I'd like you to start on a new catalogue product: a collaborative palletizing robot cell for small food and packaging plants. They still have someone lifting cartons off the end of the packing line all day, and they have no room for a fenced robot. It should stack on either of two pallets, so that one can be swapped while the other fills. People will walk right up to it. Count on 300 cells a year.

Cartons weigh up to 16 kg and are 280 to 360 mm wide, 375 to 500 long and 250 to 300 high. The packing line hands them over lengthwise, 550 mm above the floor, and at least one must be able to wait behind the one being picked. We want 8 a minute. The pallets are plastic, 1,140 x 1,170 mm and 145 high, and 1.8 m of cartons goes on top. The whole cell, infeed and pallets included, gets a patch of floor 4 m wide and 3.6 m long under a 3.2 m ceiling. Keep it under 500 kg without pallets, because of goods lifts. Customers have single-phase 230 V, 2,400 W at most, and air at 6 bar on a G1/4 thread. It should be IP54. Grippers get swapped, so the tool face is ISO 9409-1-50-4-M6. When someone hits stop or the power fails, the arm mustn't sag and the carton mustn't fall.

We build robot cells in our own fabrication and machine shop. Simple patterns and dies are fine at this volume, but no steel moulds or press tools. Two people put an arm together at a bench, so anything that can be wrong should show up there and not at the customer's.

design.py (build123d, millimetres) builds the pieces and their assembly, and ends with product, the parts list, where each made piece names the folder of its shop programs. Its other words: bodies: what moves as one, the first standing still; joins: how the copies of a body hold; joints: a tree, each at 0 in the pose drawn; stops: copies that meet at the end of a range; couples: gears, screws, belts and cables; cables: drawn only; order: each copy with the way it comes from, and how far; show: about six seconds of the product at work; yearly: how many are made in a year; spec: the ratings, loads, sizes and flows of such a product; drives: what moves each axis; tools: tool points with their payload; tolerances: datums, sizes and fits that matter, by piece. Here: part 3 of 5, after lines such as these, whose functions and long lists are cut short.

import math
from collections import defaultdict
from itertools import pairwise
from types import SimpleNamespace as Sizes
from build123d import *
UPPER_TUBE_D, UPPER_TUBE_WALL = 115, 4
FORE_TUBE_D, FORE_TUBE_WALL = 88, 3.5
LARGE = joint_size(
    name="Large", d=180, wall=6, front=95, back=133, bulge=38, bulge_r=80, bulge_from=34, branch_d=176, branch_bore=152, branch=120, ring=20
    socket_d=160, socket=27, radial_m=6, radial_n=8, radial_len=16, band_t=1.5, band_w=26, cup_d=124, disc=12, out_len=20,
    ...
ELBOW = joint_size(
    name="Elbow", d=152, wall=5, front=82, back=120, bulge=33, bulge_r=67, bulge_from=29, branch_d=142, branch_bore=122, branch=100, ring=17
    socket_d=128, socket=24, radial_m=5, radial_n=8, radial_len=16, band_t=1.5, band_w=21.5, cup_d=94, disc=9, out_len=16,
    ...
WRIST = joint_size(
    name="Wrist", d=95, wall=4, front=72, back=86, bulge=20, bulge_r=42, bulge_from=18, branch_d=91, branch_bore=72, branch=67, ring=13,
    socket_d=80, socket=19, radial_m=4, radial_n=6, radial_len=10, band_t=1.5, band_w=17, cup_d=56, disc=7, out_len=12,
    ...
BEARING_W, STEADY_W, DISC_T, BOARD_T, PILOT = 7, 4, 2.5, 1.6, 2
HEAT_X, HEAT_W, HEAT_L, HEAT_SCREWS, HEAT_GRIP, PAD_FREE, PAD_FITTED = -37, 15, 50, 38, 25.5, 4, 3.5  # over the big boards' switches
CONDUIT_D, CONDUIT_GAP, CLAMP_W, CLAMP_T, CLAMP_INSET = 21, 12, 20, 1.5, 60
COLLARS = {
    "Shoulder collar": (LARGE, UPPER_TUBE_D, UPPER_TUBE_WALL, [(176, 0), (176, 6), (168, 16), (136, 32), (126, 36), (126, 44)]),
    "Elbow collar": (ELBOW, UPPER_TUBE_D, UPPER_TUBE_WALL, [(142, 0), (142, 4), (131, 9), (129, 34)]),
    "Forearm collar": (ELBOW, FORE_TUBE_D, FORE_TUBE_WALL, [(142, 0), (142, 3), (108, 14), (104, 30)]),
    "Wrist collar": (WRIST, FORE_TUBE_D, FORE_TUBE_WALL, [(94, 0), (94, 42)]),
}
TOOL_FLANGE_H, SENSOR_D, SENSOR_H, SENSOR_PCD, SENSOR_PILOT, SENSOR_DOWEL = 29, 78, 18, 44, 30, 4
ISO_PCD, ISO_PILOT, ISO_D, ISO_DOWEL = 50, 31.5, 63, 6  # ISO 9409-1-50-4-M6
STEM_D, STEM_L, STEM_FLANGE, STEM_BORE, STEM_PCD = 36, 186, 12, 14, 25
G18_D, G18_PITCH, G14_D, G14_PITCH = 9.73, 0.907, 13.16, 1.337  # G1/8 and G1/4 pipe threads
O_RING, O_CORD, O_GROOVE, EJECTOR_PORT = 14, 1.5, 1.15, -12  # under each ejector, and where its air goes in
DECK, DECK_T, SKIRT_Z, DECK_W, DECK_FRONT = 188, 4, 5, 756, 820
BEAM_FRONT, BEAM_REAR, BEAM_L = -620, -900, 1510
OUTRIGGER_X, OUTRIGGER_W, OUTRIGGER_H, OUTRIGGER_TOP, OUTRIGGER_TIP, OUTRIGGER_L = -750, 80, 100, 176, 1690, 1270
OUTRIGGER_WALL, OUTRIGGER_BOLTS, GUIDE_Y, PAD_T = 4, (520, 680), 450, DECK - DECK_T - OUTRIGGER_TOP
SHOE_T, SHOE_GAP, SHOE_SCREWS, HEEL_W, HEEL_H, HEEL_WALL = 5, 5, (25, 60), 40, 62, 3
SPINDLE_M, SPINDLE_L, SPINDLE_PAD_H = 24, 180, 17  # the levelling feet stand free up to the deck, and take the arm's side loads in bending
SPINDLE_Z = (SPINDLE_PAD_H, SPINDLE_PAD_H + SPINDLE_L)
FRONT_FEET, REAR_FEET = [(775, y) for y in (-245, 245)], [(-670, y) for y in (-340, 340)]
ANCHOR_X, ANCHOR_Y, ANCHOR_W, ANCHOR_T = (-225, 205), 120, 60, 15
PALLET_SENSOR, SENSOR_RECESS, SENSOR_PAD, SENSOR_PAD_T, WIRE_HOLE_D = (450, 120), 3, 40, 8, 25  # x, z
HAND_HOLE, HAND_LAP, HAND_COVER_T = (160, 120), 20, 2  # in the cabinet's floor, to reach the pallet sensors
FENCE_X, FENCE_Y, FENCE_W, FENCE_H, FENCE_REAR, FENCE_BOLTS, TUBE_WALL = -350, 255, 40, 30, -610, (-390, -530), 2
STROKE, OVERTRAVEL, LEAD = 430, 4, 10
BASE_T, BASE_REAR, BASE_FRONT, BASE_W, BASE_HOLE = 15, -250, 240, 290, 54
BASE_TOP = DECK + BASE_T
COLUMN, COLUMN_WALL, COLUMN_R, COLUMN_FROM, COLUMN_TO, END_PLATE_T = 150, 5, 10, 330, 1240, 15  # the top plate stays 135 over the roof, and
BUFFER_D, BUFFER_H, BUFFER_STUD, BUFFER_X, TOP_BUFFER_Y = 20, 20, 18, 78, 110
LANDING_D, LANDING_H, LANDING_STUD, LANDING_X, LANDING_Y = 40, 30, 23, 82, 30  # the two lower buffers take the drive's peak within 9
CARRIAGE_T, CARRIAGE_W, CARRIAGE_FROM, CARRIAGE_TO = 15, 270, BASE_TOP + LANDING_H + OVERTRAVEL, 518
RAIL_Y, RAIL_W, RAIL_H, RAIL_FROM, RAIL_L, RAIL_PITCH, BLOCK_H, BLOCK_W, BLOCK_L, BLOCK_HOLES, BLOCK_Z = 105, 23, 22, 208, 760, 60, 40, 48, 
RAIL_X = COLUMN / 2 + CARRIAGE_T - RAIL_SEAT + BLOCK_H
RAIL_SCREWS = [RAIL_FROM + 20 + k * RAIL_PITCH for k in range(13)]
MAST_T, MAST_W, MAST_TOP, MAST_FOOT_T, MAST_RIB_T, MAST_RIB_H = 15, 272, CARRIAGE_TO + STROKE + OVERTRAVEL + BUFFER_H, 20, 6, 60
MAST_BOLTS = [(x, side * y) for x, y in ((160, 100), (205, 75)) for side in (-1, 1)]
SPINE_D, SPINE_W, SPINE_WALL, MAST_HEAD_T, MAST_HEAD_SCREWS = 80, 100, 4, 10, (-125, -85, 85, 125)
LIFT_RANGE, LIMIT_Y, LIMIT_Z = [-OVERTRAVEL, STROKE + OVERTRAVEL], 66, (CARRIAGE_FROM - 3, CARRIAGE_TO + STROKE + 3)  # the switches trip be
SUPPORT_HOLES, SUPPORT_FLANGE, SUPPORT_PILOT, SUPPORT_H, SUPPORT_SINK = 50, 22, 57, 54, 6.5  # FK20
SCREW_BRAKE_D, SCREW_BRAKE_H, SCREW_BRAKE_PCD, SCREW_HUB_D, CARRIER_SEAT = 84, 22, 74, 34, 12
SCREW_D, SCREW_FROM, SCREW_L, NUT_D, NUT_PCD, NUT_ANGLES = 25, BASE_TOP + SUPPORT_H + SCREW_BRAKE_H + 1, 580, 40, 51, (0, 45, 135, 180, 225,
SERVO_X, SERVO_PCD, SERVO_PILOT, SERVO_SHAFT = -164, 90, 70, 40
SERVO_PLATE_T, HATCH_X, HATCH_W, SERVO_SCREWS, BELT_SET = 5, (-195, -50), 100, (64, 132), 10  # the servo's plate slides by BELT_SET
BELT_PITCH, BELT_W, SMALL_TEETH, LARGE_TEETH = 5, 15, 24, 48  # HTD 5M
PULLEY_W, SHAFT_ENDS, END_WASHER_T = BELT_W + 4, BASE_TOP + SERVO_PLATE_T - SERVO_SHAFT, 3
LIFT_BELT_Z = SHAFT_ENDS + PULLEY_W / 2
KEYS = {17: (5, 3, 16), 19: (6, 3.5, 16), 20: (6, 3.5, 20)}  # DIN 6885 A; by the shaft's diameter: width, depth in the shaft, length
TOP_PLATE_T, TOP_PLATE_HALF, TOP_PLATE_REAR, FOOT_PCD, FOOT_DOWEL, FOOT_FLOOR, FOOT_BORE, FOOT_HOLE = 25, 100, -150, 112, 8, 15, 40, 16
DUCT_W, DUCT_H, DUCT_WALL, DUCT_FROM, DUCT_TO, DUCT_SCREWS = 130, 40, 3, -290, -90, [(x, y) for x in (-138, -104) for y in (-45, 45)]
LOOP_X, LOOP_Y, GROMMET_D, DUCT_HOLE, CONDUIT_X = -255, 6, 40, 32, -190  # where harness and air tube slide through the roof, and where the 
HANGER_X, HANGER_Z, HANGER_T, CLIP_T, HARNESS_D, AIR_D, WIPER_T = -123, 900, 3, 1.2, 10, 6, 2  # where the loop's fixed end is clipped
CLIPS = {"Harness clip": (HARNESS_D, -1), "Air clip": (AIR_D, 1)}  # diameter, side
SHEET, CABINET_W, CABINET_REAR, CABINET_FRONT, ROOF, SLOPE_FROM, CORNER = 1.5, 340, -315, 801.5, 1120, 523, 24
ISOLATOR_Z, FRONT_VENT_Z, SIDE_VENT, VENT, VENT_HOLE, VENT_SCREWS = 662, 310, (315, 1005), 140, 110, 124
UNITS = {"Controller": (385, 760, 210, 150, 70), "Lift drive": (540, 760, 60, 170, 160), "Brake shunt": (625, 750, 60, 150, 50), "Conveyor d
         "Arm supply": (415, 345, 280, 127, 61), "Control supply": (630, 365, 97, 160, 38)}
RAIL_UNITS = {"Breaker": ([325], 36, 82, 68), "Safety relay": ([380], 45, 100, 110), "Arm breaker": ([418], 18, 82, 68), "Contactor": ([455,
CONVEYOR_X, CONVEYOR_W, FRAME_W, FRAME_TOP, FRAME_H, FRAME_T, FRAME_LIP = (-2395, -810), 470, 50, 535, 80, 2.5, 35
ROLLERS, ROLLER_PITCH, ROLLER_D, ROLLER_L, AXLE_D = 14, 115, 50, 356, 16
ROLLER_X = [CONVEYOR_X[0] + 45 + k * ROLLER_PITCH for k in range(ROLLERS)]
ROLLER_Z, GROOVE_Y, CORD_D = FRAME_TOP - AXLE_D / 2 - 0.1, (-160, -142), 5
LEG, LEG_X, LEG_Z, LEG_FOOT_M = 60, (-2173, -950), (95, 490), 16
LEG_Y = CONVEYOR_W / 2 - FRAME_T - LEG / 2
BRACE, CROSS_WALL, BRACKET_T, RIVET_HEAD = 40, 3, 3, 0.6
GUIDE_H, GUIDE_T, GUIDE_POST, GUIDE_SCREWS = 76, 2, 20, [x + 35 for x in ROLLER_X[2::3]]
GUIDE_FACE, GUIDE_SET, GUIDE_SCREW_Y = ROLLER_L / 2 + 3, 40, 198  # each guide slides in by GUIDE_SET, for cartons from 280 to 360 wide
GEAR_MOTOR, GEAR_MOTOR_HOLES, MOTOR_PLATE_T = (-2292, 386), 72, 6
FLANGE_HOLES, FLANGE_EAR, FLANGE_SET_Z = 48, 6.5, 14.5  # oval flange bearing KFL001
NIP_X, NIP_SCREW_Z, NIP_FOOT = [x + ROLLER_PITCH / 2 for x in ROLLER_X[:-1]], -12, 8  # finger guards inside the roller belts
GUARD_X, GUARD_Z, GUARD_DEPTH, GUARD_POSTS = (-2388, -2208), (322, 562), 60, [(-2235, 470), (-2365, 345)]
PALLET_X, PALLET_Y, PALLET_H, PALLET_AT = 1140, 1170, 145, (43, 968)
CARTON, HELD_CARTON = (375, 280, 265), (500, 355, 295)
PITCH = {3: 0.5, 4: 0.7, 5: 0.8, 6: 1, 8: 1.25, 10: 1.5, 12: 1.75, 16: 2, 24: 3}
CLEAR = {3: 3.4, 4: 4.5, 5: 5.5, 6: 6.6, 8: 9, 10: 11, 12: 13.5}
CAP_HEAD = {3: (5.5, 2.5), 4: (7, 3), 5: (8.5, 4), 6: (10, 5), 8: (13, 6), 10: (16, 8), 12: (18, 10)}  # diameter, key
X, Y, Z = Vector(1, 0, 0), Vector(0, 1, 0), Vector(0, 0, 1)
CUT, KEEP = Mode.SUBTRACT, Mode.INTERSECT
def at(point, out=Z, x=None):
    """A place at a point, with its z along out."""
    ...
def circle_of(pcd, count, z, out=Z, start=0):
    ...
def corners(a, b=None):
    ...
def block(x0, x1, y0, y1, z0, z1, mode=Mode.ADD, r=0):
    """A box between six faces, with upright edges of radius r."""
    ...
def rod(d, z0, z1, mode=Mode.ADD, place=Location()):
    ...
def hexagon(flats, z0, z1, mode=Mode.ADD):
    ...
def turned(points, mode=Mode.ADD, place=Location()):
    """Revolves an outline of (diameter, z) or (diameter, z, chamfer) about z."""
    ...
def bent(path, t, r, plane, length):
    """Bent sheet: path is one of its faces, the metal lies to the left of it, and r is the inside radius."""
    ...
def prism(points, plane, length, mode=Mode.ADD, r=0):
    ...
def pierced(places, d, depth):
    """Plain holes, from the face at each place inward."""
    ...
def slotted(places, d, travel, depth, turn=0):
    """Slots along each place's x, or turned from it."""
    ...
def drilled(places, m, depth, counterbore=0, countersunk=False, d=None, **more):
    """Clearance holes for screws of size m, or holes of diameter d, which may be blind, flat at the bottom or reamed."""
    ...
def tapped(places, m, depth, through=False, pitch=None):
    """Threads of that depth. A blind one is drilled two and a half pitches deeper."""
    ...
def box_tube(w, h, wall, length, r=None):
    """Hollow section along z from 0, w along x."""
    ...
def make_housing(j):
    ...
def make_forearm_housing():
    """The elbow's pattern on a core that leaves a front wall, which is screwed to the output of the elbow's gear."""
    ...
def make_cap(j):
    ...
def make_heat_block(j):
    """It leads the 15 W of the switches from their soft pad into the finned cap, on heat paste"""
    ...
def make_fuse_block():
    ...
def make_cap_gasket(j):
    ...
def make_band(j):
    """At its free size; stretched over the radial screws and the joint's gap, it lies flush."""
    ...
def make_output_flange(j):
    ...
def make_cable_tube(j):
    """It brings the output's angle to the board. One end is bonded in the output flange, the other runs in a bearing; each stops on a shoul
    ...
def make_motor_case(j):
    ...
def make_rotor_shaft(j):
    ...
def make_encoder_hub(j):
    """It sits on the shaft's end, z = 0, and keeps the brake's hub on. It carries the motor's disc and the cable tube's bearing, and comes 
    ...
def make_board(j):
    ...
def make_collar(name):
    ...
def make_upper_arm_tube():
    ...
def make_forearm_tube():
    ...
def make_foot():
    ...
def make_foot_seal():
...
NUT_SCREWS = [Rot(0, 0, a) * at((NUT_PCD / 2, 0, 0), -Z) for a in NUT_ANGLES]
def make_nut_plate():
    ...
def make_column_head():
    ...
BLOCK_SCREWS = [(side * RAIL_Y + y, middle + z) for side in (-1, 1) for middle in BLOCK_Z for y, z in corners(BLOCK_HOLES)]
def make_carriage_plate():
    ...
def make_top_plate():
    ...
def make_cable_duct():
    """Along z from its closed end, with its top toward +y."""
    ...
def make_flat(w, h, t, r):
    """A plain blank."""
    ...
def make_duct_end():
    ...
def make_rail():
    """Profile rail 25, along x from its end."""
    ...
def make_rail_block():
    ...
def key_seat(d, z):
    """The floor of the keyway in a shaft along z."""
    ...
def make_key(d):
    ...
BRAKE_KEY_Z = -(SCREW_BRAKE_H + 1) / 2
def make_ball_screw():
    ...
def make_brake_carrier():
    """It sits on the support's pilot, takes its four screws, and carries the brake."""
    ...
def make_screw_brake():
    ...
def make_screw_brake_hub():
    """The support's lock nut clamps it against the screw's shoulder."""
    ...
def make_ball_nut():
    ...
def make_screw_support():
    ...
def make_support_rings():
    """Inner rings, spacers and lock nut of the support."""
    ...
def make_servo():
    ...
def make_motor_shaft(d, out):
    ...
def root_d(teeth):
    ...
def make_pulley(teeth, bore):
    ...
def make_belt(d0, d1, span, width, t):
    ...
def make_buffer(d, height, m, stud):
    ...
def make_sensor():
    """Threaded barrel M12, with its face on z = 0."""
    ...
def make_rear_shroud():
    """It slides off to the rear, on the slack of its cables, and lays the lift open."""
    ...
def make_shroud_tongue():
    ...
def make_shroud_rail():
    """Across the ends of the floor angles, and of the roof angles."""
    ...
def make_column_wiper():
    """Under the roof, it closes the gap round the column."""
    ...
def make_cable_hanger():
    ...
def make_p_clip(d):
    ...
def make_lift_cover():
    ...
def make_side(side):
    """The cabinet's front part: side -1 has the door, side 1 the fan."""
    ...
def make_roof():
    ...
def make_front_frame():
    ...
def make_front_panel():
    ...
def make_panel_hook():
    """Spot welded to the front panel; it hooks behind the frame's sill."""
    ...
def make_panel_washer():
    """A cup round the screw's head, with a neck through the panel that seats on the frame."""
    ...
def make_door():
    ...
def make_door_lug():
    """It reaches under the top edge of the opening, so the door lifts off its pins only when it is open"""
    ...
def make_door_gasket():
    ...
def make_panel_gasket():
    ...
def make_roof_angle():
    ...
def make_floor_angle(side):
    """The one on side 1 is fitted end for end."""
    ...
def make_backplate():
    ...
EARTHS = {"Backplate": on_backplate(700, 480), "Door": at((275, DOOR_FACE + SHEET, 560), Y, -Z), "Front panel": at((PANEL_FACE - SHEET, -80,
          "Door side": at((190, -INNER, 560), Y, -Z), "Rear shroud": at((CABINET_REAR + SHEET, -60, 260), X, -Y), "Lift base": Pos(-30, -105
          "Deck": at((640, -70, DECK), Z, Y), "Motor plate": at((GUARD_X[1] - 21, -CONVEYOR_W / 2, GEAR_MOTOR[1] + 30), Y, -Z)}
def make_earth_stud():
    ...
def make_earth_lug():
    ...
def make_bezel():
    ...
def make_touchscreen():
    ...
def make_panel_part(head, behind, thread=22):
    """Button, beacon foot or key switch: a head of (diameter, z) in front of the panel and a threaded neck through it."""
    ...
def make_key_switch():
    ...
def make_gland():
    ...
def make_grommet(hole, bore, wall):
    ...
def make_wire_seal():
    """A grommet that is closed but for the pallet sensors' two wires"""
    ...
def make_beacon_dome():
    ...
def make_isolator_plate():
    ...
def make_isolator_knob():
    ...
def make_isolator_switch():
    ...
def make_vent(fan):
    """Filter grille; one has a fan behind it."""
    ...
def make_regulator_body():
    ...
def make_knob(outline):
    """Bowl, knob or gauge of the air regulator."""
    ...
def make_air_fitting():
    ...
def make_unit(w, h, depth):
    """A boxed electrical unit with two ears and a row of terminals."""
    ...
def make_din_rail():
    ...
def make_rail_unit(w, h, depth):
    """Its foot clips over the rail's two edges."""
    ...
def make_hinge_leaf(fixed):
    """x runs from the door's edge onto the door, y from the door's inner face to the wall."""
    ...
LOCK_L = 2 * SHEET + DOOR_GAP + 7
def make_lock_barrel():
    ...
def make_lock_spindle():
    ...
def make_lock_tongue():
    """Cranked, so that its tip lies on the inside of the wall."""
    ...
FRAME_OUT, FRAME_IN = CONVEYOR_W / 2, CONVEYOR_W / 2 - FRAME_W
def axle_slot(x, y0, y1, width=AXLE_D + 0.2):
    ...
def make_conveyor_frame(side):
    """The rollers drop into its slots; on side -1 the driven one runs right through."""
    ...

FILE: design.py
def make_carton_guide(side):
    """It slides in over the rollers on its slots; its skirt hangs outside its posts. On side -1 it is cut back round the belt's guard."""
    (x0, x1), ledge, skirt = CONVEYOR_X, FRAME_TOP + GUIDE_POST, GUIDE_SCREW_Y + GUIDE_SET + 7.5
    under = [(GUIDE_FACE, FRAME_TOP + GUIDE_H), (GUIDE_FACE, ledge), (skirt, ledge), (skirt, FRAME_TOP + 1)]
    with BuildPart() as guide:
        bent([(side * y, z) for y, z in under][::side], GUIDE_T, GUIDE_T, ALONG_X(x0 + 10), x1 - x0 - 20)
        slotted([Pos(x, side * (GUIDE_SCREW_Y + GUIDE_SET / 2), ledge + GUIDE_T) for x in GUIDE_SCREWS], CLEAR[5], GUIDE_SET, GUIDE_T, 90)
        if side < 0:
            block(x0, GUARD_X[1] + 3, -skirt - GUIDE_T, 3 - FRAME_OUT, FRAME_TOP, ledge + GUIDE_T, CUT)
    return guide.part


def make_frame_end():
    return make_flat(FRAME_W, FRAME_H, FRAME_T, 2 * FRAME_T)


def make_conveyor_leg():
    return make_tube(LEG, LEG, TUBE_WALL, LEG_Z[1] - LEG_Z[0])


def make_long_brace():
    return make_tube(BRACE, BRACE, TUBE_WALL, LEG_X[1] - LEG_X[0] - LEG)


CROSS_L = 2 * LEG_Y - LEG


def make_cross_brace():
    """Along z, with its top toward +y; a rivet nut in its hole takes the tie bar or the carton sensor's bracket."""
    with BuildPart() as brace:
        box_tube(BRACE, BRACE, CROSS_WALL, CROSS_L)
        drilled([at((0, BRACE / 2, CROSS_L / 2), Y)], 0, CROSS_WALL, d=9)
    return brace.part


def make_sensor_bracket():
    with BuildPart() as bracket:
        block(-15, SENSOR_REACH + 15, -14, 14, 0, BRACKET_T, r=4)
        pierced([Pos(0, 0, BRACKET_T)], CLEAR[6], BRACKET_T)
        tapped([Pos(SENSOR_REACH, 0, BRACKET_T)], 12, BRACKET_T, through=True, pitch=1)
    return bracket.part


SENSOR_REACH = (ROLLER_X[-1] + ROLLER_X[-2]) / 2 - LEG_X[1]
MOTOR_PLATE_Y = -FRAME_OUT - MOTOR_PLATE_T
on_motor_plate = lambda x, z: at((x, MOTOR_PLATE_Y, z), -Y, X)
FLANGE_SCREWS = [Pos(side * FLANGE_HOLES / 2, 0, 0) for side in (-1, 1)]


def make_motor_plate():
    """It carries the drive roller's bearing, lets the motor slide to tension the belt, and closes the guard from behind."""
    (x0, x1), z0, z1 = GUARD_X, GUARD_Z[0] + 5, GUARD_Z[1] - 5
    with BuildPart() as plate:
        prism([(x0 + 5, z0), (x1 - 5, z0), (x1 - 5, z1), (x0 + 5, z1)], ALONG_Y(-FRAME_OUT), MOTOR_PLATE_T, r=5)
        axle_slot(ROLLER_X[0], -FRAME_OUT, MOTOR_PLATE_Y, 13)
        pierced([on_motor_plate(*GEAR_MOTOR)], 24, MOTOR_PLATE_T)
        slotted([on_motor_plate(*GEAR_MOTOR) * Pos(x, y, 0) for x, y in corners(GEAR_MOTOR_HOLES)], CLEAR[6], BELT_SET, MOTOR_PLATE_T, 90)
        tapped([on_motor_plate(ROLLER_X[0], ROLLER_Z) * p for p in FLANGE_SCREWS], 5, MOTOR_PLATE_T, through=True)
        tapped([on_motor_plate(x, z) for x, z in GUARD_POSTS], 4, MOTOR_PLATE_T, through=True)
    return plate.part


def make_belt_guard():
    """A tray, open toward -z, about its middle."""
    w, h, depth, bend = (GUARD_X[1] - GUARD_X[0]) / 2, (GUARD_Z[1] - GUARD_Z[0]) / 2, GUARD_DEPTH + SHEET, 2 * SHEET + 0.5
    with BuildPart() as guard:
        bent([(w, -depth), (w, 0), (-w, 0), (-w, -depth)], SHEET, SHEET, ALONG_Y(h - bend), 2 * (h - bend))
        bent([(h, -depth), (h, 0), (-h, 0), (-h, -depth)], SHEET, SHEET, ALONG_X(bend - w), 2 * (w - bend))
        pierced([Pos(x - sum(GUARD_X) / 2, z - sum(GUARD_Z) / 2, 0) for x, z in GUARD_POSTS], CLEAR[4], SHEET)
    return guard.part


AXLE_END, CONVEYOR_BELT_Y, GROOVE_D = FRAME_IN + 6, MOTOR_PLATE_Y - 27, ROLLER_D - 2 * CORD_D - 2


def make_roller(driven):
    """Along z, with two grooves for round belts; the driven one has a live shaft at one end, and runs on a stub at the other."""
    half, end = ROLLER_L / 2, CONVEYOR_BELT_Y - 10
    grooves = [p for y in GROOVE_Y for p in ((ROLLER_D, y - 5), (GROOVE_D, y - 3), (GROOVE_D, y + 3), (ROLLER_D, y + 5))]
    outside = [(ROLLER_D, -half, 2), *grooves, (ROLLER_D, half, 2)]
    with BuildPart() as roller:
        if driven:
            turned([(0, end), (12, end), (12, -half), *outside, (12.1, half), (12.1, half - 40), (0, half - 40)])
            block(5.5, 12, -6, 6, end, end + 18, CUT)  # flat for the pulley's set screw
        else:
            turned([(12.1, -half), *outside, (12.1, half)])
    return roller.part


def make_roller_axle(stub):
    half = ROLLER_L / 2 + 0.2
    end = [(12, half), (AXLE_D + 4, half), (AXLE_D + 4, FRAME_IN - 4.2), (AXLE_D, FRAME_IN - 4.2), (AXLE_D, AXLE_END), (0, AXLE_END)]
    with BuildPart() as axle:
        turned(([(0, half - 40), (12, half - 40)] if stub else [(d, -z) for d, z in reversed(end)]) + end)
    return axle.part


def make_flange_bearing():
    with BuildPart() as housing:
        with BuildSketch() as ears:
            SlotCenterToCenter(FLANGE_HOLES, 15)
        extrude(ears.sketch, FLANGE_EAR)
        rod(37, 0, 11.5)
        turned([(0, 0), (18.2, 0), (18.2, 2.95), (22.1, 2.95), (22.1, 8.05), (18.2, 8.05), (18.2, 11.5), (0, 11.5)], CUT)
        pierced([p * Pos(0, 0, FLANGE_EAR) for p in FLANGE_SCREWS], CLEAR[5], FLANGE_EAR)
    return housing.part


def make_flange_bearing_ring():
    with BuildPart() as inner:
        turned([(12.02, 0.5), (18, 0.5), (18, 3), (22, 3), (22, 8), (18, 8), (18, 17), (12.02, 17)])
        tapped([at((0, 9, FLANGE_SET_Z), Y)], 3, 3.5, through=True)
    return inner.part


def make_finger_guard():
    """It fills a roller belt's loop up to 3 from each roller; y runs inward from the frame."""
    half, high = (ROLLER_PITCH - ROLLER_D - 1) / 2, GROOVE_D / 2 - 2
    with BuildPart() as guard:
        block(-half, half, 16, 52, -high, high)
        block(-12, 12, 0, 16, -24, 6)
        for side in (-1, 1):
            rod(ROLLER_D + 6, 0, 52, CUT, at((side * ROLLER_PITCH / 2, 0, 0), Y))
        pierced([at((0, 52, NIP_SCREW_Z), Y)], 8, 52 - NIP_FOOT)
        pierced([at((0, NIP_FOOT, NIP_SCREW_Z), Y)], CLEAR[4], NIP_FOOT)
    return guard.part


def make_gear_motor():
    with BuildPart() as motor:
        block(-45, 45, -45, 45, 0, 65, r=6)
        rod(88, 65, 160)
        block(-46, 46, -46, 46, 160, 215, r=10)
        rod(12.2, 0, 30, CUT)
        tapped([at((x, y, 0), -Z) for x, y in corners(GEAR_MOTOR_HOLES)], 6, 12, through=True)
    return motor.part


def make_pallet():
    x, y = PALLET_X / 2, PALLET_Y / 2
    with BuildPart() as pallet:
        block(-x, x, -y, y, 0, PALLET_H, r=4)
        for side in (-1, 1):
            block(-x, x, side * 235 - 165, side * 235 + 165, 0, PALLET_H - 28, CUT)
            block(side * 288 - 122, side * 288 + 122, -y, y, 40, 102, CUT)
    return pallet.part


def make_carton(length, width, height):
    with BuildPart() as carton:
        block(-length / 2, length / 2, -width / 2, width / 2, 0, height)
        chamfer(carton.edges(), 3)
        block(5 - length / 2, length / 2 - 5, 5 - width / 2, width / 2 - 5, 5, height - 5, CUT)
        block(-length / 2, length / 2, -1, 1, height - 5, height, CUT)  # where the flaps meet
    return carton.part


# ================================================================ fasteners
def make_screw(kind, m, length):
    head, key = CAP_HEAD[m]
    with BuildPart() as screw:
        if kind == "ISO4762":
            turned([(0, -length), (m, -length), (m, 0), (head, 0), (head, m), (0, m)])
            hexagon(key, m / 2, m, CUT)
        elif kind == "ISO7380":
            turned([(0, -length), (m, -length), (m, 0), (1.75 * m, 0), (1.75 * m, 0.1 * m), (m, 0.55 * m), (0, 0.55 * m)])
            hexagon(0.6 * m, 0.2 * m, m, CUT)
        elif kind == "ISO10642":
            turned([(0, -length), (m, -length), (m, -0.62 * m), (2.24 * m, 0), (0, 0)])
            hexagon(0.6 * m, -0.4 * m, 0, CUT)
        else:
            rod(m, -length, 0)
            hexagon(m / 2, -0.4 * m, 0, CUT)
    return screw.part


def make_nut(m, flats, height):
    with BuildPart() as nut:
        hexagon(flats, 0, height)
        rod(m, 0, height, CUT)
    return nut.part


def make_lock_nut(m, flats, height, top):
    with BuildPart() as nut:
        hexagon(flats, 0, height)
        rod(flats - 0.5, height, top)
        rod(m, 0, top, CUT)
    return nut.part


def make_round_nut(m, shank, length, head, height):
    with BuildPart() as nut:
        turned([(m, -length), (shank, -length), (shank, 0), (head, 0), (head, height), (m, height)])
    return nut.part


def make_standoff(m, length, stud):
    with BuildPart() as standoff:
        hexagon(CAP_HEAD[m][0], 0, length)
        rod(m, -stud, 0)
        tapped([Pos(0, 0, length)], m, 2.5 * m, through=True)
    return standoff.part


def make_pin(d, length):
    with BuildPart() as pin:
        rod(d, 0, length)
    return pin.part


# ================================================================ the list of pieces
pieces, recipes = {}, {}
SILVER, BLACK, WHITE, GREEN, CHARCOAL = "#d2d4d6 paint", "#1c1d1e paint", "#e9e9e9 paint", "#8fd18a paint", "#2c2d2d paint"
S235, DC01, AL6061, A356 = "mild steel S235", "steel DC01", "aluminium 6061-T6", "aluminium A356"


def made(name, material, finish, make, *sizes):
    pieces[name] = {"folder": name.lower().replace(" ", "_"), "material": material, "finish": finish}
    recipes[name] = make, sizes


def bought(name, sold_as, material, finish, grams, make, *sizes, **more):
    pieces[name] = {"bought": sold_as, "material": material, "finish": finish, "grams": grams, **more}
    recipes[name] = make, sizes


def standard(name, sold_as, make, *sizes):
    pieces[name], recipes[name] = {"bought": sold_as}, (make, sizes)


def thread(male, d, pitch, z0, z1):
    return {"threads": [{"male": male, "d": d, "pitch": pitch, "from": [0, 0, z0], "to": [0, 0, z1]}]}


def screw(m, length, kind="ISO4762"):
    """The name of a standard screw, which joins the list when it is first used. Those in arm, gripper and drives are class 12.9 and go in with threadlocker."""
    name = {"ISO4762": "Cap", "ISO7380": "Button", "ISO10642": "Countersunk", "ISO4026": "Set"}[kind] + f" screw M{m}x{length}"
    standard(name, f"{kind} M{m}x{length}", make_screw, kind, m, length)
    return name


for j in (LARGE, ELBOW, WRIST):
    made(f"{j.name} housing", A356, SILVER, make_housing, j)
    made(f"{j.name} cap", AL6061, SILVER, make_cap, j)
    made(f"{j.name} cap gasket", "rubber NBR", "grey rubber", make_cap_gasket, j)
    made(f"{j.name} band", "silicone", "#cfd1d3 rubber", make_band, j)
    made(f"{j.name} motor case", AL6061, "aluminium", make_motor_case, j)
    made(f"{j.name} rotor shaft", "aluminium 7075-T6", "aluminium", make_rotor_shaft, j)
    made(f"{j.name} cable tube", AL6061, "aluminium", make_cable_tube, j)
    gear = f"strain wave reducer, high-torque hollow unit of size {j.gear}, flange {j.gear_d}, with crossed roller bearing and shaft seals, {j.ratio} to 1, {j.rated} N m, peak {j.peak} N m"
    for part, make, grams in zip(("gear housing", "gear output", "wave generator"), (make_gear_housing, make_gear_output, make_wave_generator), j.gear_grams):
        bought(f"{j.name} {part}", gear, "alloy steel", "grey steel", grams, make, j)
    motor = f"frameless torque motor {j.stator_d} x {j.stack}, bore {j.rotor_bore}, {j.motor_nm} N m, 48 V, with thermistor"
    bought(f"{j.name} stator", motor, "electrical steel", "copper", j.motor_grams[0], make_stator, j)
    bought(f"{j.name} rotor", motor, "steel", "nickel", j.motor_grams[1], make_ring, j.air_gap_d - 1.2, j.rotor_bore, j.stack + 2)
    brake = f"spring-applied hollow-shaft brake {j.brake_nm} N m, 24 V, bore {j.journal} with two flats {j.flats}"
    bought(f"{j.brake} brake", brake, "steel", "zinc steel", j.brake_grams[0], make_brake_body, j)
    bought(f"{j.brake} brake hub", brake, "steel", "blackened steel", j.brake_grams[1], make_brake_hub, j)
for j, weight in ((LARGE, 1), (WRIST, 0.3)):
    made(f"{j.rear} drive board", "FR4", "green", make_board, j)
    made(f"{j.name} output flange", AL6061, "aluminium", make_output_flange, j)
    made(f"{j.rear} encoder hub", AL6061, "aluminium", make_encoder_hub, j)
    for kind, sizes, play, grams in (("bearing", (j.journal, j.bearing_d, BEARING_W), j.bearing_class, 16), ("tube bearing", (j.tube_fit, j.steady_d, STEADY_W), "", 3)):
        for part in ("outer", "inner"):
            bought(f"{j.rear} {kind} {part} ring", "thin section bearing {} x {} x {}, radial, sealed{}".format(*sizes, play), "bearing steel", "bright steel", grams * weight, make_bearing_ring, *sizes, part == "outer")
    bought(f"{j.rear} wave spring", f"wave spring for a {j.bearing_d} bearing, {j.case_wall - BEARING_W + 2} free", "spring steel", "blackened steel", 3 * weight, make_ring, j.bearing_d - 0.4, j.bearing_d - 4.4, j.case_wall - BEARING_W, flexible=True)
    disc = "axial magnetic nonius disc {} x {}, two tracks, absolute 18 bit"
    bought(f"{j.rear} motor encoder ring", disc.format(*j.motor_disc), "steel", "blackened steel", 18 * weight, make_ring, *j.motor_disc, DISC_T)
    bought(f"{j.rear} output encoder ring", disc.format(j.output_disc, f"{j.tube_fit} H6"), "steel", "blackened steel", 11 * weight, make_output_ring, j)
    bought(f"{j.rear} standoff", f"hexagon standoff M{j.post_m} x {j.standoff}, male and female", "steel", "zinc steel", 11 * weight, make_standoff, j.post_m, j.standoff, 3 * j.post_m, **thread(True, j.post_m, PITCH[j.post_m], 0, -3 * j.post_m))
pieces["Foot band"], recipes["Foot band"] = {**pieces["Large band"], "finish": "black rubber"}, recipes["Large band"]
for j in (LARGE, ELBOW):
    made(f"{j.name} heat block", AL6061, "aluminium", make_heat_block, j)
bought("Gap pad", f"soft insulating thermal gap pad {HEAT_W} x {HEAT_L} x {PAD_FREE}, 6 W/m K, adhesive on one side", "silicone rubber", "grey rubber", 9, make_flat, HEAT_W, HEAT_L, PAD_FREE, 0)
bought("Wrist fuse", "fuse block with a 20 A blade fuse for 58 V DC, and through terminals for the other cores", "PA6", "black plastic", 30, make_fuse_block)
for name, d, grams in (("Upper arm clamp", UPPER_TUBE_D, 110), ("Forearm clamp", FORE_TUBE_D, 90), ("Stem clamp", STEM_D, 50)):
    bought(name, f"screw band clamp for a {d} tube, with a holder for conduit {CONDUIT_D}", "steel", "black paint", grams, make_conduit_clamp, d)
bought("Conduit gland", f"straight fitting M20 x 1.5 for conduit {CONDUIT_D}", "PA6", "black plastic", 15, make_conduit_gland, **thread(True, 20, 1.5, 0, -10))
made("Forearm housing", A356, SILVER, make_forearm_housing)
for name in COLLARS:
    made(name, AL6061, SILVER, make_collar, name)
made("Upper arm tube", AL6061, BLACK, make_upper_arm_tube)
made("Forearm tube", AL6061, BLACK, make_forearm_tube)
made("Arm foot", AL6061, BLACK, make_foot)
made("Tool flange", AL6061, "aluminium", make_tool_flange)
bought("Force sensor", "six-axis force sensor 78 x 18, 1000 N, 24 V, CAN, with flange ISO 9409-1-50-4-M6, rim 63 mm", "aluminium", "aluminium", 260, make_force_sensor)
bought("Foot seal", f"slit cable seal for a {FOOT_HOLE} mm hole, cable {HARNESS_D}", "rubber", "black rubber", 2, make_foot_seal)
bought("Foot plug", "keyed and latching plug and socket on a bracket, 14 contacts of 13 A", "PA6", "white plastic", 25, make_foot_plug)
bought("Foot connector", "service socket with hood, IP65", "PA6", "black plastic", 80, make_foot_connector)

made("Stem", AL6061, "aluminium", make_stem)
made("Adapter plate", AL6061, "aluminium", make_adapter_plate)
made("Vacuum body", "aluminium 6063-T6", "aluminium", make_vacuum_body)
made("End cover", AL6061, "#4a4a48 paint", make_end_cover)
made("End gasket", "rubber NBR", "black rubber", make_end_gasket)
bought("Bellows cup", "bellows suction cup 38 mm, 2.5 folds, silicone, on a G1/8 nipple with restrictor", "silicone rubber", "#2f6fc4 rubber", 18, make_cup, **thread(True, G18_D, G18_PITCH, 0, 7))
bought("Ejector", "multistage vacuum ejector, 140 l/min on 45 l/min of air, with normally open feed valve, non-return valve, release valve and vacuum switch, 24 V 2 W, CAN with switchable terminator", "aluminium", "aluminium", 110, make_ejector)
standard("Ejector O-ring", f"ORING {O_RING}x{O_CORD}", make_o_ring)
for name, d, length in (("Dowel", ISO_DOWEL, 16), ("Sensor dowel", SENSOR_DOWEL, 10), ("Foot dowel", FOOT_DOWEL, 50)):
    standard(name, f"ISO2338 {d}x{length}", make_pin, d, length)

for name, make, *sizes in [
    ("Deck", make_deck), ("Deck rib", make_deck_rib), ("Crossbeam", make_crossbeam), ("Outrigger guide", make_outrigger_guide), ("Outrigger pad", make_outrigger_pad),
    ("Anchor bar", make_anchor_bar), ("Foot plate", make_foot_plate, SPINDLE_M), ("Lift base", make_lift_base), ("Mast", make_mast), ("Mast rib", make_mast_rib),
    ("Mast spine", make_mast_spine), ("Mast foot", make_mast_foot), ("Sensor pad", make_sensor_pad), ("Mast head", make_mast_head), ("Servo plate", make_servo_plate),
    ("Column", make_column), ("Nut plate", make_nut_plate), ("Column head", make_column_head),
    ("Carriage plate", make_carriage_plate), ("Cable duct", make_cable_duct), ("Duct end", make_duct_end),
]:
    made(name, S235, CHARCOAL, make, *sizes)
for name, make, *sizes in [
    ("Outrigger", make_outrigger), ("Outrigger shoe", make_outrigger_shoe), ("Outrigger heel", make_outrigger_heel),
    ("Fence side", make_fence_side), ("Fence rail", make_fence_rail),
    ("Tie bar", make_tie_bar), ("Lock nut bar", make_nut_bar, OUTRIGGER_BOLTS), ("Shoe nut bar", make_nut_bar, SHOE_SCREWS),
]:
    made(name, S235, "#c3c4c4 paint", make, *sizes)
made("Top plate", AL6061, BLACK, make_top_plate)
made("Brake carrier", AL6061, "aluminium", make_brake_carrier)
made("Hand cover", DC01, CHARCOAL, make_hand_cover)
made("Belt pan", DC01, CHARCOAL, make_belt_pan)
for name, make, *sizes in [
    ("Rear shroud", make_rear_shroud), ("Lift cover", make_lift_cover), ("Door side", make_side, -1), ("Fan side", make_side, 1),
    ("Roof", make_roof), ("Front frame", make_front_frame), ("Front panel", make_front_panel), ("Panel hook", make_panel_hook), ("Door", make_door),
    ("Backplate", make_backplate), ("Belt guard", make_belt_guard), ("Shroud tongue", make_shroud_tongue), ("Door lug", make_door_lug),
]:
    made(name, DC01, WHITE, make, *sizes)
for name, make, *sizes in [
    ("Door side angle", make_floor_angle, -1), ("Fan side angle", make_floor_angle, 1), ("Drive side frame", make_conveyor_frame, -1), ("Idle side frame", make_conveyor_frame, 1),
    ("Frame end", make_frame_end), ("Conveyor leg", make_conveyor_leg), ("Leg plate", make_foot_plate, LEG_FOOT_M),
    ("Long brace", make_long_brace), ("Cross brace", make_cross_brace), ("Motor plate", make_motor_plate), ("Sensor bracket", make_sensor_bracket),
    ("Roof angle", make_roof_angle), ("Shroud rail", make_shroud_rail), ("Cable hanger", make_cable_hanger),
]:
    made(name, S235, WHITE, make, *sizes)
made("Carton guide", DC01, GREEN, make_carton_guide, 1)
made("Drive side guide", DC01, GREEN, make_carton_guide, -1)
made("Screen bezel", "aluminium 5052-H32", BLACK, make_bezel)
made("Door gasket", "foam", "black rubber", make_door_gasket)
made("Column wiper", "rubber NBR", "black rubber", make_column_wiper)
made("Panel gasket", "foam", "black rubber", make_panel_gasket)

bought("Plinth foot", f"levelling foot M{SPINDLE_M} x {SPINDLE_L}, pad 60", "steel", "zinc steel", 900, make_levelling_foot, SPINDLE_M, 60, *SPINDLE_Z, **thread(True, SPINDLE_M, PITCH[SPINDLE_M], *SPINDLE_Z))
standard("Plinth nut", f"ISO4035 M{SPINDLE_M}", make_nut, SPINDLE_M, 36, 12)
bought("Conveyor foot", f"levelling foot M{LEG_FOOT_M} x 80, pad 80", "steel", "bright steel", 480, make_levelling_foot, LEG_FOOT_M, 80, 32, 112, **thread(True, LEG_FOOT_M, PITCH[LEG_FOOT_M], 32, 112))
standard("Foot nut", "ISO4035 M16", make_nut, 16, 24, 8)
standard("Nut M4", "ISO4032 M4", make_nut, 4, 7, 3.2)
standard("Nut M5", "ISO4032 M5", make_nut, 5, 8, 4.7)
standard("Lock nut M4", "ISO10511 M4", make_lock_nut, 4, 7, 3.2, 5)
standard("Lock nut M5", "ISO7040 M5", make_lock_nut, 5, 8, 4.7, 6.2)
standard("Washer M5", "ISO7089 M5", make_ring, 10, 5.3, 1)
standard("Screen stud", "STUD M4x10", make_pin, 4, 10)
standard("Clinch nut M4", "CLINCH M4", make_round_nut, 4, 5.4, 0.9, 7.9, 2)
standard("Clinch nut M6", "CLINCH M6", make_round_nut, 6, 8.7, 0.9, 11, 4)
bought("Rivet nut", "blind rivet nut M6, reduced head, steel, as set", "steel", "zinc steel", 3, make_round_nut, 6, 9, 10.5, 9.9, RIVET_HEAD, **thread(False, 6, 1, -4, -10.5))
bought("Earth stud", "weld-on earth stud M5 x 12 with a 16 mm flange, copper plated", S235, "copper", 3, make_earth_stud, **thread(True, 5, 0.8, 2, 12))
bought("Earth lug", "serrated ring terminal M5 for 2.5 mm2", "copper", "tin", 2, make_earth_lug)
for name, (d, _) in CLIPS.items():
    bought(name, f"nylon P-clip {d} mm, 10 wide, M4, black", "PA6", "black plastic", 1, make_p_clip, d)
bought("Panel washer", "cup washer M6 with shoulder, 26 across", "PA6", "black plastic", 2, make_panel_washer)
bought("Panel nut", "panel nut M22 x 1.5", "brass", "nickel", 8, make_nut, 22, 27, 5, **thread(False, 22, 1.5, 0, 5))
bought("Sensor nut", "lock nut M12 x 1", "brass", "nickel", 4, make_nut, 12, 17, 4, **thread(False, 12, 1, 0, 4))
bought("Gland nut", "lock nut M20 x 1.5", "brass", "nickel", 7, make_nut, 20, 24, 5, **thread(False, 20, 1.5, 0, 5))
bought("Cable gland", "brass cable gland M20 x 1.5 with bend guard", "brass", "nickel", 45, make_gland, **thread(True, 20, 1.5, 0, -10))
for name, kind, hole, bore, wall in (("Roof grommet", "brush", GROMMET_D, 25, SHEET), ("Duct grommet", "clamping", DUCT_HOLE, 23, DUCT_WALL)):
    bought(name, f"{kind} grommet for a {hole} mm hole, bore {bore}, {wall} mm panel", "rubber", "black rubber", 5, make_grommet, hole, bore, wall)
bought("Deck grommet", f"slit cable seal for a {WIRE_HOLE_D} mm hole, two cables of 3 mm, {HAND_COVER_T} mm panel", "rubber", "black rubber", 5, make_wire_seal)
bought("Rail", f"profile rail and carriage 25, standard, {RAIL_L} long, 26.5 kN", "bearing steel", "ground steel", 2440, make_rail)
bought("Rail block", pieces["Rail"]["bought"], "bearing steel", "ground steel", 510, make_rail_block)
bought("Ball screw", "ball screw and nut 25 x 10, thread 580 long, 29 kN", "bearing steel", "bright steel", 2310, make_ball_screw, **thread(True, 20, 1, BASE_TOP - SCREW_FROM - 14, BASE_TOP - SCREW_FROM))
bought("Ball nut", pieces["Ball screw"]["bought"], "bearing steel", "grey steel", 570, make_ball_nut)
bought("Screw support", "fixed support unit FK20, angular contact bearing pair with lock nut", "steel", "blackened steel", 950, make_screw_support)
bought("Support rings", pieces["Screw support"]["bought"], "bearing steel", "bright steel", 200, make_support_rings, **thread(False, 20, 1, -12, 0))
bought("Screw brake", "spring-applied brake 6 N m, 24 V 15 W, bore 20 with keyway", "steel", "zinc steel", 750, make_screw_brake)
bought("Screw brake hub", pieces["Screw brake"]["bought"], "steel", "blackened steel", 100, make_screw_brake_hub)
for d, (width, _, length) in KEYS.items():
    bought(f"Key {width}x{length}", f"parallel key DIN6885 A {width} x {width} x {length}, steel C45", "steel C45", "bright steel", round(width * width * length / 135), make_key, d)
bought("End washer", f"shaft end washer 25 x {END_WASHER_T} for M6", "steel", "zinc steel", 11, make_ring, 25, CLEAR[6], END_WASHER_T)
bought("Lift servo", "AC servo motor 80 frame, 750 W, 2.4 N m, with brake and absolute encoder", "aluminium", "black paint", 3450, make_servo)
bought("Lift servo shaft", pieces["Lift servo"]["bought"], "steel", "bright steel", 150, make_motor_shaft, 19, SERVO_SHAFT)
for name, teeth, bore, grams in (("Servo pulley", SMALL_TEETH, 19, 50), ("Screw pulley", LARGE_TEETH, 17, 220), ("Conveyor pulley", SMALL_TEETH, 12, 55)):
    bought(name, f"timing pulley HTD 5M, {teeth} teeth, bore {bore}" + " with keyway" * (bore in KEYS), "aluminium", "aluminium", grams, make_pulley, teeth, bore)
CONVEYOR_SPAN = Vector(ROLLER_X[0] - GEAR_MOTOR[0], 0, ROLLER_Z - GEAR_MOTOR[1])
bought("Lift belt", "timing belt HTD 510-5M-15", "rubber", "black rubber", 30, make_belt, root_d(LARGE_TEETH), root_d(SMALL_TEETH), -SERVO_X, BELT_W, 2.5)
bought("Conveyor belt", "timing belt HTD 425-5M-15", "rubber", "black rubber", 25, make_belt, root_d(SMALL_TEETH), root_d(SMALL_TEETH), CONVEYOR_SPAN.length, BELT_W, 2.5)
bought("Roller belt", "elastic poly-V roller belt 2 PJ 346", "rubber", "black rubber", 7, make_belt, GROOVE_D, GROOVE_D, ROLLER_PITCH, CORD_D, 3)
bought("Buffer", "rubber buffer 20 x 20, stud M6 x 18", "rubber", "black rubber", 14, make_buffer, BUFFER_D, BUFFER_H, 6, BUFFER_STUD, **thread(True, 6, 1, 0, -BUFFER_STUD))
bought("Landing buffer", "rubber buffer 40 x 30, 70 Shore A, stud M8 x 23", "rubber", "black rubber", 70, make_buffer, LANDING_D, LANDING_H, 8, LANDING_STUD, **thread(True, 8, 1.25, 0, -LANDING_STUD))
bought("Limit switch", "inductive proximity switch M12, 24 V", "brass", "nickel", 35, make_sensor, **thread(True, 12, 1, 0, -58))
bought("Photo sensor", "diffuse photoelectric sensor M12, 24 V", "brass", "nickel", 35, make_sensor, **thread(True, 12, 1, 0, -58))
bought("Touchscreen", "panel PC with 12.1 inch capacitive screen, 24 V 18 W", "glass", "#cfdde6 plastic", 1900, make_touchscreen)
BUTTON_HEAD = [(26, 0), (26, 3, 1), (19, 3), (19, 5)]
bought("Push button", "lit push button 22 mm, 24 V", "stainless steel", "bright steel", 30, make_panel_part, BUTTON_HEAD, 36, **thread(True, 22, 1.5, 0, -20))
bought("Key switch", "key switch 22 mm, 24 V 5 A, with spring return", "stainless steel", "bright steel", 45, make_key_switch, **thread(True, 22, 1.5, 0, -20))
bought("Stop button", "emergency stop button 22 mm, latching, two break contacts", "PA6", "#d8261c plastic", 40, make_panel_part, [(26, 0), (28, 4), (28, 9, 2)], 36, **thread(True, 22, 1.5, 0, -20))
bought("Beacon foot", "dome beacon 46 mm, red, amber and green LED, 24 V 2 W", "PA6", "black plastic", 50, make_panel_part, [(46, 0), (46, 26)], 16, **thread(True, 22, 1.5, 0, -16))
bought("Beacon dome", pieces["Beacon foot"]["bought"], "PC", "translucent white", 15, make_beacon_dome)
bought("Isolator plate", "main isolator handle, red and yellow, 64 x 64, lockable", "PA6", "#e8c01c plastic", 45, make_isolator_plate, **thread(True, 22, 1.5, 0, -14))
bought("Isolator knob", pieces["Isolator plate"]["bought"], "PA6", "#e02a1e plastic", 25, make_isolator_knob)
bought("Isolator switch", "load-break switch, two poles, 230 V 25 A", "PA6", "grey plastic", 130, make_isolator_switch)
bought("Inlet vent", "filter grille 140 x 140, IP54", "ABS", "#a9aaab plastic", 110, make_vent, False)
bought("Filter fan", "filter fan 140 x 140, 24 V 5 W, IP54", "ABS", "#dededc plastic", 330, make_vent, True)
AIR_UNIT = "air filter, regulator and lubricator G1/4 with gauge, 10 bar"
bought("Air regulator", AIR_UNIT, "aluminium", "#1f3fc0 paint", 520, make_regulator_body)
bought("Regulator bowl", AIR_UNIT, "PC", "translucent white", 50, make_knob, [(44, 0), (44, 82), (16, 100), (12, 114)], **thread(True, G14_D, G14_PITCH, 0, -8))
bought("Regulator knob", AIR_UNIT, "ABS", "black plastic", 25, make_knob, [(44, 0), (40, 50, 3)], **thread(True, G14_D, G14_PITCH, 0, -8))
bought("Regulator gauge", AIR_UNIT, "steel", "chrome", 50, make_knob, [(16, 0), (16, 6), (40, 6), (40, 22, 2)], **thread(True, G14_D, G14_PITCH, 0, -8))
bought("Regulator dome", AIR_UNIT, "PC", "black plastic", 8, make_knob, [(14, 0), (14, 12), (18, 12), (18, 22, 1.5)], **thread(True, G14_D, G14_PITCH, 0, -8))
bought("Air fitting", "push-in fitting G1/4 for a 10 mm tube", "brass", "nickel", 25, make_air_fitting, **thread(True, G14_D, G14_PITCH, 0, -8))
for name, sold_as, grams in (
    ("Conveyor drive", "inverter 230 V 100 W with safe torque off and an output for the motor's brake", 600),
    ("Controller", "robot controller, fanless, terminated CAN and Ethernet, 24 inputs and 24 outputs, 24 V 40 W", 2100), ("Lift drive", "servo drive 230 V 750 W with safe torque off", 1500),
    ("Brake shunt", "shunt regulator 48 V with 200 W resistor", 700), ("Arm supply", "enclosed power supply 230 V to 48 V, 2000 W", 2600), ("Control supply", "enclosed power supply 230 V to 24 V, 240 W", 750),
):
    bought(name, sold_as, "aluminium", "zinc steel", grams, make_unit, *UNITS[name][2:])
for name, sold_as, finish, grams in (
    ("Breaker", "circuit breaker with 30 mA residual current trip, two poles, C16, 230 V", "white plastic", 220), ("Arm breaker", "circuit breaker, one pole, C40, 60 V DC", "white plastic", 120),
    ("Safety relay", "two-channel safety relay 24 V, PL d, monitored manual reset and feedback loop, one instant and five delayed contacts", "yellow plastic", 300),
    ("Contactor", "safety contactor 60 A DC with mirror contact, coil 24 V", "grey plastic", 420), ("Terminal row", "row of rail terminals with earth and fuse terminals, 230 V", "grey plastic", 200),
):
    bought(name, sold_as, "PA6", finish, grams, make_rail_unit, *RAIL_UNITS[name][1:])
bought("DIN rail", "top-hat rail 35 x 7.5, EN 60715", "steel", "zinc steel", 140, make_din_rail)
bought("Hinge pin leaf", "weld-on lift-off hinge 50, leaf with pin", "steel", WHITE, 12, make_hinge_leaf, True)
bought("Hinge socket leaf", "weld-on lift-off hinge 50, leaf with socket", "steel", WHITE, 10, make_hinge_leaf, False)
bought("Lock barrel", "quarter-turn cabinet lock M22", "zinc", "black paint", 25, make_lock_barrel, **thread(True, 22, 1.5, 0, -LOCK_L))
bought("Lock spindle", pieces["Lock barrel"]["bought"], "zinc", "chrome", 15, make_lock_spindle)
bought("Lock tongue", "cranked tongue 34 for a quarter-turn lock", "steel", "zinc steel", 17, make_lock_tongue)
bought("Roller", "conveyor roller 50 x 356 with belt grooves and ball bearings", "steel", "#2a2a2a paint", 720, make_roller, False)
bought("Roller axle", pieces["Roller"]["bought"], "steel", "zinc steel", 340, make_roller_axle, False)
bought("Drive roller", "conveyor drive roller 50 x 356 with live shaft 12", "steel", "#2a2a2a paint", 1150, make_roller, True)
bought("Drive roller stub", pieces["Drive roller"]["bought"], "steel", "zinc steel", 50, make_roller_axle, True)
bought("Flange bearing", "oval flange ball bearing KFL001, bore 12", "zinc", "zinc steel", 55, make_flange_bearing)
bought("Flange bearing ring", pieces["Flange bearing"]["bought"], "bearing steel", "bright steel", 20, make_flange_bearing_ring)
bought("Finger guard", "finger guard for poly-V roller belts at 115 pitch", "PA6", "black plastic", 35, make_finger_guard)
bought("Gear motor", "three-phase gear motor 90 frame, 230 V 60 W, 120 rpm, 4 N m, with spring-applied brake and thermal cut-out", "aluminium", "black paint", 4200, make_gear_motor)
bought("Gear motor shaft", pieces["Gear motor"]["bought"], "steel", "bright steel", 60, make_motor_shaft, 12, 42)
bought("Guard standoff", "hexagon standoff M4 x 60, male and female", "steel", "zinc steel", 19, make_standoff, 4, GUARD_DEPTH, MOTOR_PLATE_T, **thread(True, 4, 0.7, 0, -MOTOR_PLATE_T))
bought("Guide post", f"hexagon standoff M5 x {GUIDE_POST}, male and female", "steel", "zinc steel", 9, make_standoff, 5, GUIDE_POST, 10, **thread(True, 5, 0.8, 0, -10))
bought("Pallet", "plastic pallet, four-way", "HDPE", "#333434 plastic", 14000, make_pallet, prop=True)
bought("Carton", "corrugated carton 375 x 280 x 265", "card", "#cdb183 paint", 500, make_carton, *CARTON, prop=True)
bought("Held carton", "corrugated carton 500 x 355 x 295", "card", "#cdb183 paint", 800, make_carton, *HELD_CARTON, prop=True)


# ================================================================ where each copy goes, and in what order
places, bodies = defaultdict(list), defaultdict(list, frame=[])
joins, joints, couples, drives = [], [], [], []


def put(piece, place=Location(), body="frame"):
    places[piece].append(place)
    bodies[body].append(f"{piece}-{len(places[piece])}")
    return bodies[body][-1]


def xyz(vector):
    return [round(v, 5) for v in vector]


def up(place):
    return Plane(place).z_dir


def step(copies, way=Z, travel=60, **more):
    return {"put": [copies] if isinstance(copies, str) else copies, "from": xyz(way), "travel": round(travel), **more}


def laid_on(copy, how="wound"):
    return {"put": [copy], "in_place": how}


def group(name, steps, way=Z, travel=300):
    return [{"group": name, "steps": steps}, step(f"@{name}", way, travel)]


def fastened(piece, spots, body="frame", travel=45):
    """One step for fasteners that go in side by side."""
    return step([put(piece, spot, body) for spot in spots], up(spots[0]), travel)


def joined(copy, how, *others):
    joins.extend([copy, other, how] for other in others)
    return copy


def hinge(name, on, moves, place, **more):
    joints.append({"name": name, "type": "hinge", "on": on, "moves": moves, "at": xyz(place.position), "axis": xyz(up(place)), **more})


def lying(point, along):
    """For a tube: z along it, y up."""
    return at(point, along, Z.cross(along))


def with_nut(piece, place, grip, nut="Panel nut", body="frame"):
    """A panel part from the front, and its nut from behind."""
    part = put(piece, place, body)
    return part, [step(part, up(place), 70), step(put(nut, place * Pos(0, 0, -grip) * Rot(180, 0, 0), body), -up(place), 65)]


def earthed(owner, body="frame"):
    place = EARTHS[owner]
    stack = [put(piece, place * Pos(0, 0, z), body) for piece, z in (("Earth stud", 0), ("Earth lug", 1), ("Nut M5", 2.5))]
    joined(f"{owner}-1", "weld", stack[0])
    return [step(copy, up(place), 20) for copy in stack]


def grommet(piece, place, owner, body="frame"):
    return step(joined(put(piece, place, body), "snap", owner), up(place), 20)


def keyed(d, place, body):
    """A key, laid into its shaft."""
    width, _, length = KEYS[d]
    return step(put(f"Key {width}x{length}", place, body), up(place), 15)


def pulley_on(piece, place, bore, flat, length, body, way):
    """A pulley, and the set screw that bears on its shaft. On the lift it has a key too, and a washer that is screwed to the shaft's end."""
    pulley, end = put(piece, place, body), place * at((0, 0, -PULLEY_W / 2), -Z)
    steps = [step(pulley, way, 50), fastened(screw(5, length, "ISO4026"), [place * at((bore / 2 - flat + length, 0, 0), X)], body, 35)]
    if bore in KEYS:
        steps = [keyed(bore, place * key_seat(bore, 0), body), *steps, fastened("End washer", [end], body), fastened(screw(6, 16), [end * Pos(0, 0, END_WASHER_T)], body)]
    return pulley, steps

# ---------------------------------------------------------------- plinth
def plinth():
    deck = put("Deck")
    beam = joined(put("Crossbeam"), "weld", deck)
    steps = [{"put": [deck]}, step(beam, -X, 300)]
    ribs = [joined(put("Deck rib", Pos(x, 0, 0)), "weld", deck) for x in (ANCHOR_X[0] - ANCHOR_W / 2 - DECK_T, ANCHOR_X[1] + ANCHOR_W / 2, DECK_FRONT - DECK_T)]
    bars = [joined(put("Anchor bar", Pos(x, 0, DECK - DECK_T)), "weld", deck) for x in ANCHOR_X]
    plates = [joined(put("Foot plate", Pos(x, y, DECK - DECK_T)), "weld", deck if x > 0 else beam) for x, y in FRONT_FEET + REAR_FEET]
    pads = [joined(put("Outrigger pad", Pos(OUTRIGGER_X, side * sum(OUTRIGGER_BOLTS) / 2, OUTRIGGER_TOP)), "weld", beam) for side in (-1, 1)]
    guides = [joined(put("Outrigger guide", Pos(BEAM_X, y, 0) * Rot(0, 0, 90)), "weld", beam) for y in (-BEAM_L / 2, -GUIDE_Y - DECK_T, GUIDE_Y, BEAM_L / 2 - DECK_T)]
    nuts = [joined(put("Clinch nut M6", at((x, y, DECK - DECK_T), -Z)), "press", deck) for x, y in DECK_BOLTS]
    pan = joined(put("Belt pan"), "weld", deck, bars[0])
    steps += [*(step(copies, -Z, 200) for copies in (nuts, bars, pan, plates, pads, ribs, guides)), *earthed("Deck")]
    steps += [step([put("Plinth foot", Pos(x, y, 0)) for x, y in FRONT_FEET + REAR_FEET], -Z, 200), fastened("Plinth nut", [Pos(x, y, DECK - DECK_T) for x, y in FRONT_FEET + REAR_FEET])]
    for side in (-1, 1):
        back, inward = on_skirt(side, DECK_T + SENSOR_PAD_T) * Rot(180, 0, 0), -Y * side
        steps += [step(joined(put("Sensor pad", on_skirt(side, DECK_T)), "weld", deck), inward), step(put("Photo sensor", on_skirt(side, SENSOR_RECESS)), inward, 20), fastened("Sensor nut", [back], travel=65)]
    lid = Pos(*WIRE_HOLE, DECK + HAND_COVER_T)
    cover = put("Hand cover", Pos(*WIRE_HOLE, DECK))
    steps += [step(cover), grommet("Deck grommet", lid, cover), fastened(screw(5, 8, "ISO7380"), [lid * Pos(x, y, 0) for x, y in HAND_SCREWS])]
    order = [{"group": "plinth", "steps": steps}, {"put": ["@plinth"]}]
    for side in (-1, 1):
        tip = Pos(OUTRIGGER_X, side * OUTRIGGER_TIP, 0) * Rot(0, 0, 90 - 90 * side)
        shoe = put("Outrigger shoe", tip)
        heel = joined(put("Outrigger heel", tip * Pos(0, SHOE_GAP - HEEL_W / 2, 0)), "weld", shoe)
        tube = put("Outrigger", lying((OUTRIGGER_X, side * OUTRIGGER_TIP, OUTRIGGER_TOP - OUTRIGGER_H / 2), -Y * side))
        inner, outer = (joined(put(piece, Pos(OUTRIGGER_X, side * y, OUTRIGGER_TOP - OUTRIGGER_WALL)), "weld", tube)
                        for piece, y in (("Lock nut bar", sum(OUTRIGGER_BOLTS) / 2), ("Shoe nut bar", OUTRIGGER_TIP - sum(SHOE_SCREWS) / 2)))
        order += [*group(f"outrigger {side + 2}", [{"put": [tube]}, step(inner, -Y * side, 300), step(outer, Y * side, 100)], Y * side, 360),
                  fastened(screw(8, 25, "ISO7380"), [Pos(OUTRIGGER_X, side * y, DECK) for y in OUTRIGGER_BOLTS]),
                  *group(f"shoe {side + 2}", [{"put": [shoe]}, step(heel, -Y * side, 100)], Y * side, 120),
                  fastened(screw(8, 20, "ISO7380"), [tip * Pos(0, -y, OUTRIGGER_TOP + SHOE_T) for y in SHOE_SCREWS])]
    return order


# ---------------------------------------------------------------- lift
def mast():
    """Mast, spine and foot are welded and then milled; the rails go on before it is bolted to the base."""
    plate = put("Mast", at((MAST_X, 0, BASE_TOP), -X, Z))
    foot = joined(put("Mast foot", Pos(0, 0, BASE_TOP)), "weld", plate)
    spine = joined(put("Mast spine", Pos(SPINE_X, 0, BASE_TOP + MAST_FOOT_T)), "weld", foot, plate)
    return [*group("mast", [
        {"put": [plate]}, step(foot, X), step(spine, X, 120),
        step([put("Rail", at((RAIL_X, side * RAIL_Y, RAIL_FROM), -X, Z)) for side in (-1, 1)], -X, 60),
        fastened(screw(6, 25), [at((RAIL_X - RAIL_H + 9, side * RAIL_Y, z), -X) for side in (-1, 1) for z in RAIL_SCREWS]),
        fastened("Limit switch", [at((COLUMN / 2 + CARRIAGE_T + 2, LIMIT_Y, z), -X) for z in LIMIT_Z], travel=75),
        fastened("Sensor nut", [at((MAST_X, LIMIT_Y, z), -X) for z in LIMIT_Z])], Z, 80),
        fastened(screw(10, 30), [Pos(x, y, BASE_TOP + MAST_FOOT_T) for x, y in MAST_BOLTS])]


def screw_bearing():
    """Support, carrier and brake go onto the ball screw on the bench, where its lock nut lies free."""
    floor, seat = Pos(0, 0, BASE_TOP), Pos(0, 0, BASE_TOP + SUPPORT_H)
    return [keyed(20, key_seat(20, SCREW_FROM + BRAKE_KEY_Z), "lift screw"), *group("screw bearing", [
        {"put": [put("Screw support", floor), put("Support rings", floor, "lift screw")]}, step(put("Brake carrier", floor)),
        step([put("Screw brake", seat), put("Screw brake hub", seat, "lift screw")]),
        fastened(screw(4, 30), [seat * p for p in circle_of(SCREW_BRAKE_PCD, 4, SCREW_BRAKE_H)])], -Z, 130)]


def lift():
    floor, motor, top = Pos(0, 0, BASE_TOP), Pos(SERVO_X, 0, BASE_TOP + SERVO_PLATE_T), Pos(0, 0, MAST_TOP)
    base = put("Lift base", Pos(0, 0, DECK))
    ribs = [joined(put("Mast rib", floor * Pos(0, side * (BASE_W - MAST_RIB_T) / 2, 0)), "weld", base) for side in (-1, 1)]
    steps = [{"put": [base]}, step(ribs), *earthed("Lift base"), *mast(), fastened("Landing buffer", [floor * Pos(x, y, 0) for x, y in BOTTOM_BUFFERS])]

    column = put("Column", Pos(0, 0, COLUMN_FROM), "column")
    bottom = Pos(0, 0, COLUMN_FROM - END_PLATE_T)
    plates = [joined(put(piece, place, "column"), "weld", column) for piece, place in (("Nut plate", bottom), ("Column head", Pos(0, 0, COLUMN_TO)), ("Carriage plate", Pos(COLUMN / 2, 0, 0)))]
    spindle, nut = put("Ball screw", Pos(0, 0, SCREW_FROM), "lift screw"), put("Ball nut", bottom, "column")
    steps += group("column", [
        {"put": [column]}, step(plates[0], -Z), step(plates[1]), step(plates[2], X),
        step([put("Rail block", at((RAIL_X, side * RAIL_Y, z), -X, Z), "column") for side in (-1, 1) for z in BLOCK_Z], X),
        fastened(screw(6, 20), [at((COLUMN / 2, y, z), -X) for y, z in BLOCK_SCREWS], "column"),
        step([spindle, nut], -Z, SCREW_L + 50), fastened(screw(6, 25), [bottom * p * Pos(0, 0, 12) for p in NUT_SCREWS], "column"), *screw_bearing()], Z, 960)
    steps.append(fastened(screw(6, 45), [at((x, y, DECK + SUPPORT_SINK), -Z) for x, y in corners(SUPPORT_HOLES)], travel=60))  # last, with the column run down
    servo, shaft = put("Lift servo", motor), put("Lift servo shaft", motor, "lift motor")
    large, large_steps = pulley_on("Screw pulley", Pos(0, 0, LIFT_BELT_Z), 17, 0.5, 12, "lift screw", -Z)
    small, small_steps = pulley_on("Servo pulley", Pos(SERVO_X, 0, LIFT_BELT_Z), 19, 0.5, 8, "lift motor", -Z)
    belt = put("Lift belt", Pos(0, 0, LIFT_BELT_Z) * Rot(0, 0, 180))
    steps += [*group("mast head", [{"put": [put("Mast head", top)]}, fastened("Buffer", [top * at((x, y, 0), -Z) for x, y in TOP_BUFFERS])], Z, 80),
              fastened(screw(8, 20), [top * Pos(MAST_X + MAST_T / 2, y, MAST_HEAD_T) for y in MAST_HEAD_SCREWS]), *large_steps,
              *group("servo", [{"put": [put("Servo plate", floor)]}, step([servo, shaft]), fastened(screw(5, 12), [motor * p for p in circle_of(SERVO_PCD, 4, 8, Z, 45)], travel=180), *small_steps], Z, 80),
              laid_on(belt), fastened(screw(6, 16), [floor * Pos(x, y, SERVO_PLATE_T) for x, y in SERVO_SLOTS])]
    joints.append({"name": "lift", "type": "slide", "on": "frame", "moves": "column", "at": [RAIL_X, RAIL_Y, BLOCK_Z[0]], "axis": [0, 0, 1], "range": LIFT_RANGE})
    hinge("lift screw", "frame", "lift screw", floor)
    hinge("lift motor", "frame", "lift motor", motor)
    couples.extend([{"follows": "lift screw", "drive": "lift", "ratio": -360 / LEAD, "between": [spindle, nut], "unit": True},
                    {"follows": "lift motor", "drive": "lift screw", "between": [small, large], "belt": belt}])
    # 2.4 N m x 2 x 2 pi x 0.85 / 10 mm. While the top plate is within 300 of the roof, the drive only creeps down, and stops if its load falls by 150 N.
    # The screw's own brake holds 3,800 N without belt or servo, against 1,430 N of weight; it closes at every stop, and when the servo loses that load
    drives.append({"joint": "lift", "by": [servo, shaft], "rated": 2500, "peak": 7000, "speed": 100, "brake": True})
    return [*group("lift", steps, Z, 100), fastened(screw(12, 35), [floor * Pos(x, y, 0) for x, y in ANCHORS[:2]]), fastened(screw(12, 55), [floor * Pos(x, y, MAST_FOOT_T) for x, y in ANCHORS[2:]])]


# ---------------------------------------------------------------- cabinet
def vent(piece, place):
    return [step(put(piece, place), up(place)), fastened(screw(4, 10, "ISO7380"), [place * at((x, y, -SHEET), -Z) for x, y in corners(VENT_SCREWS)])]
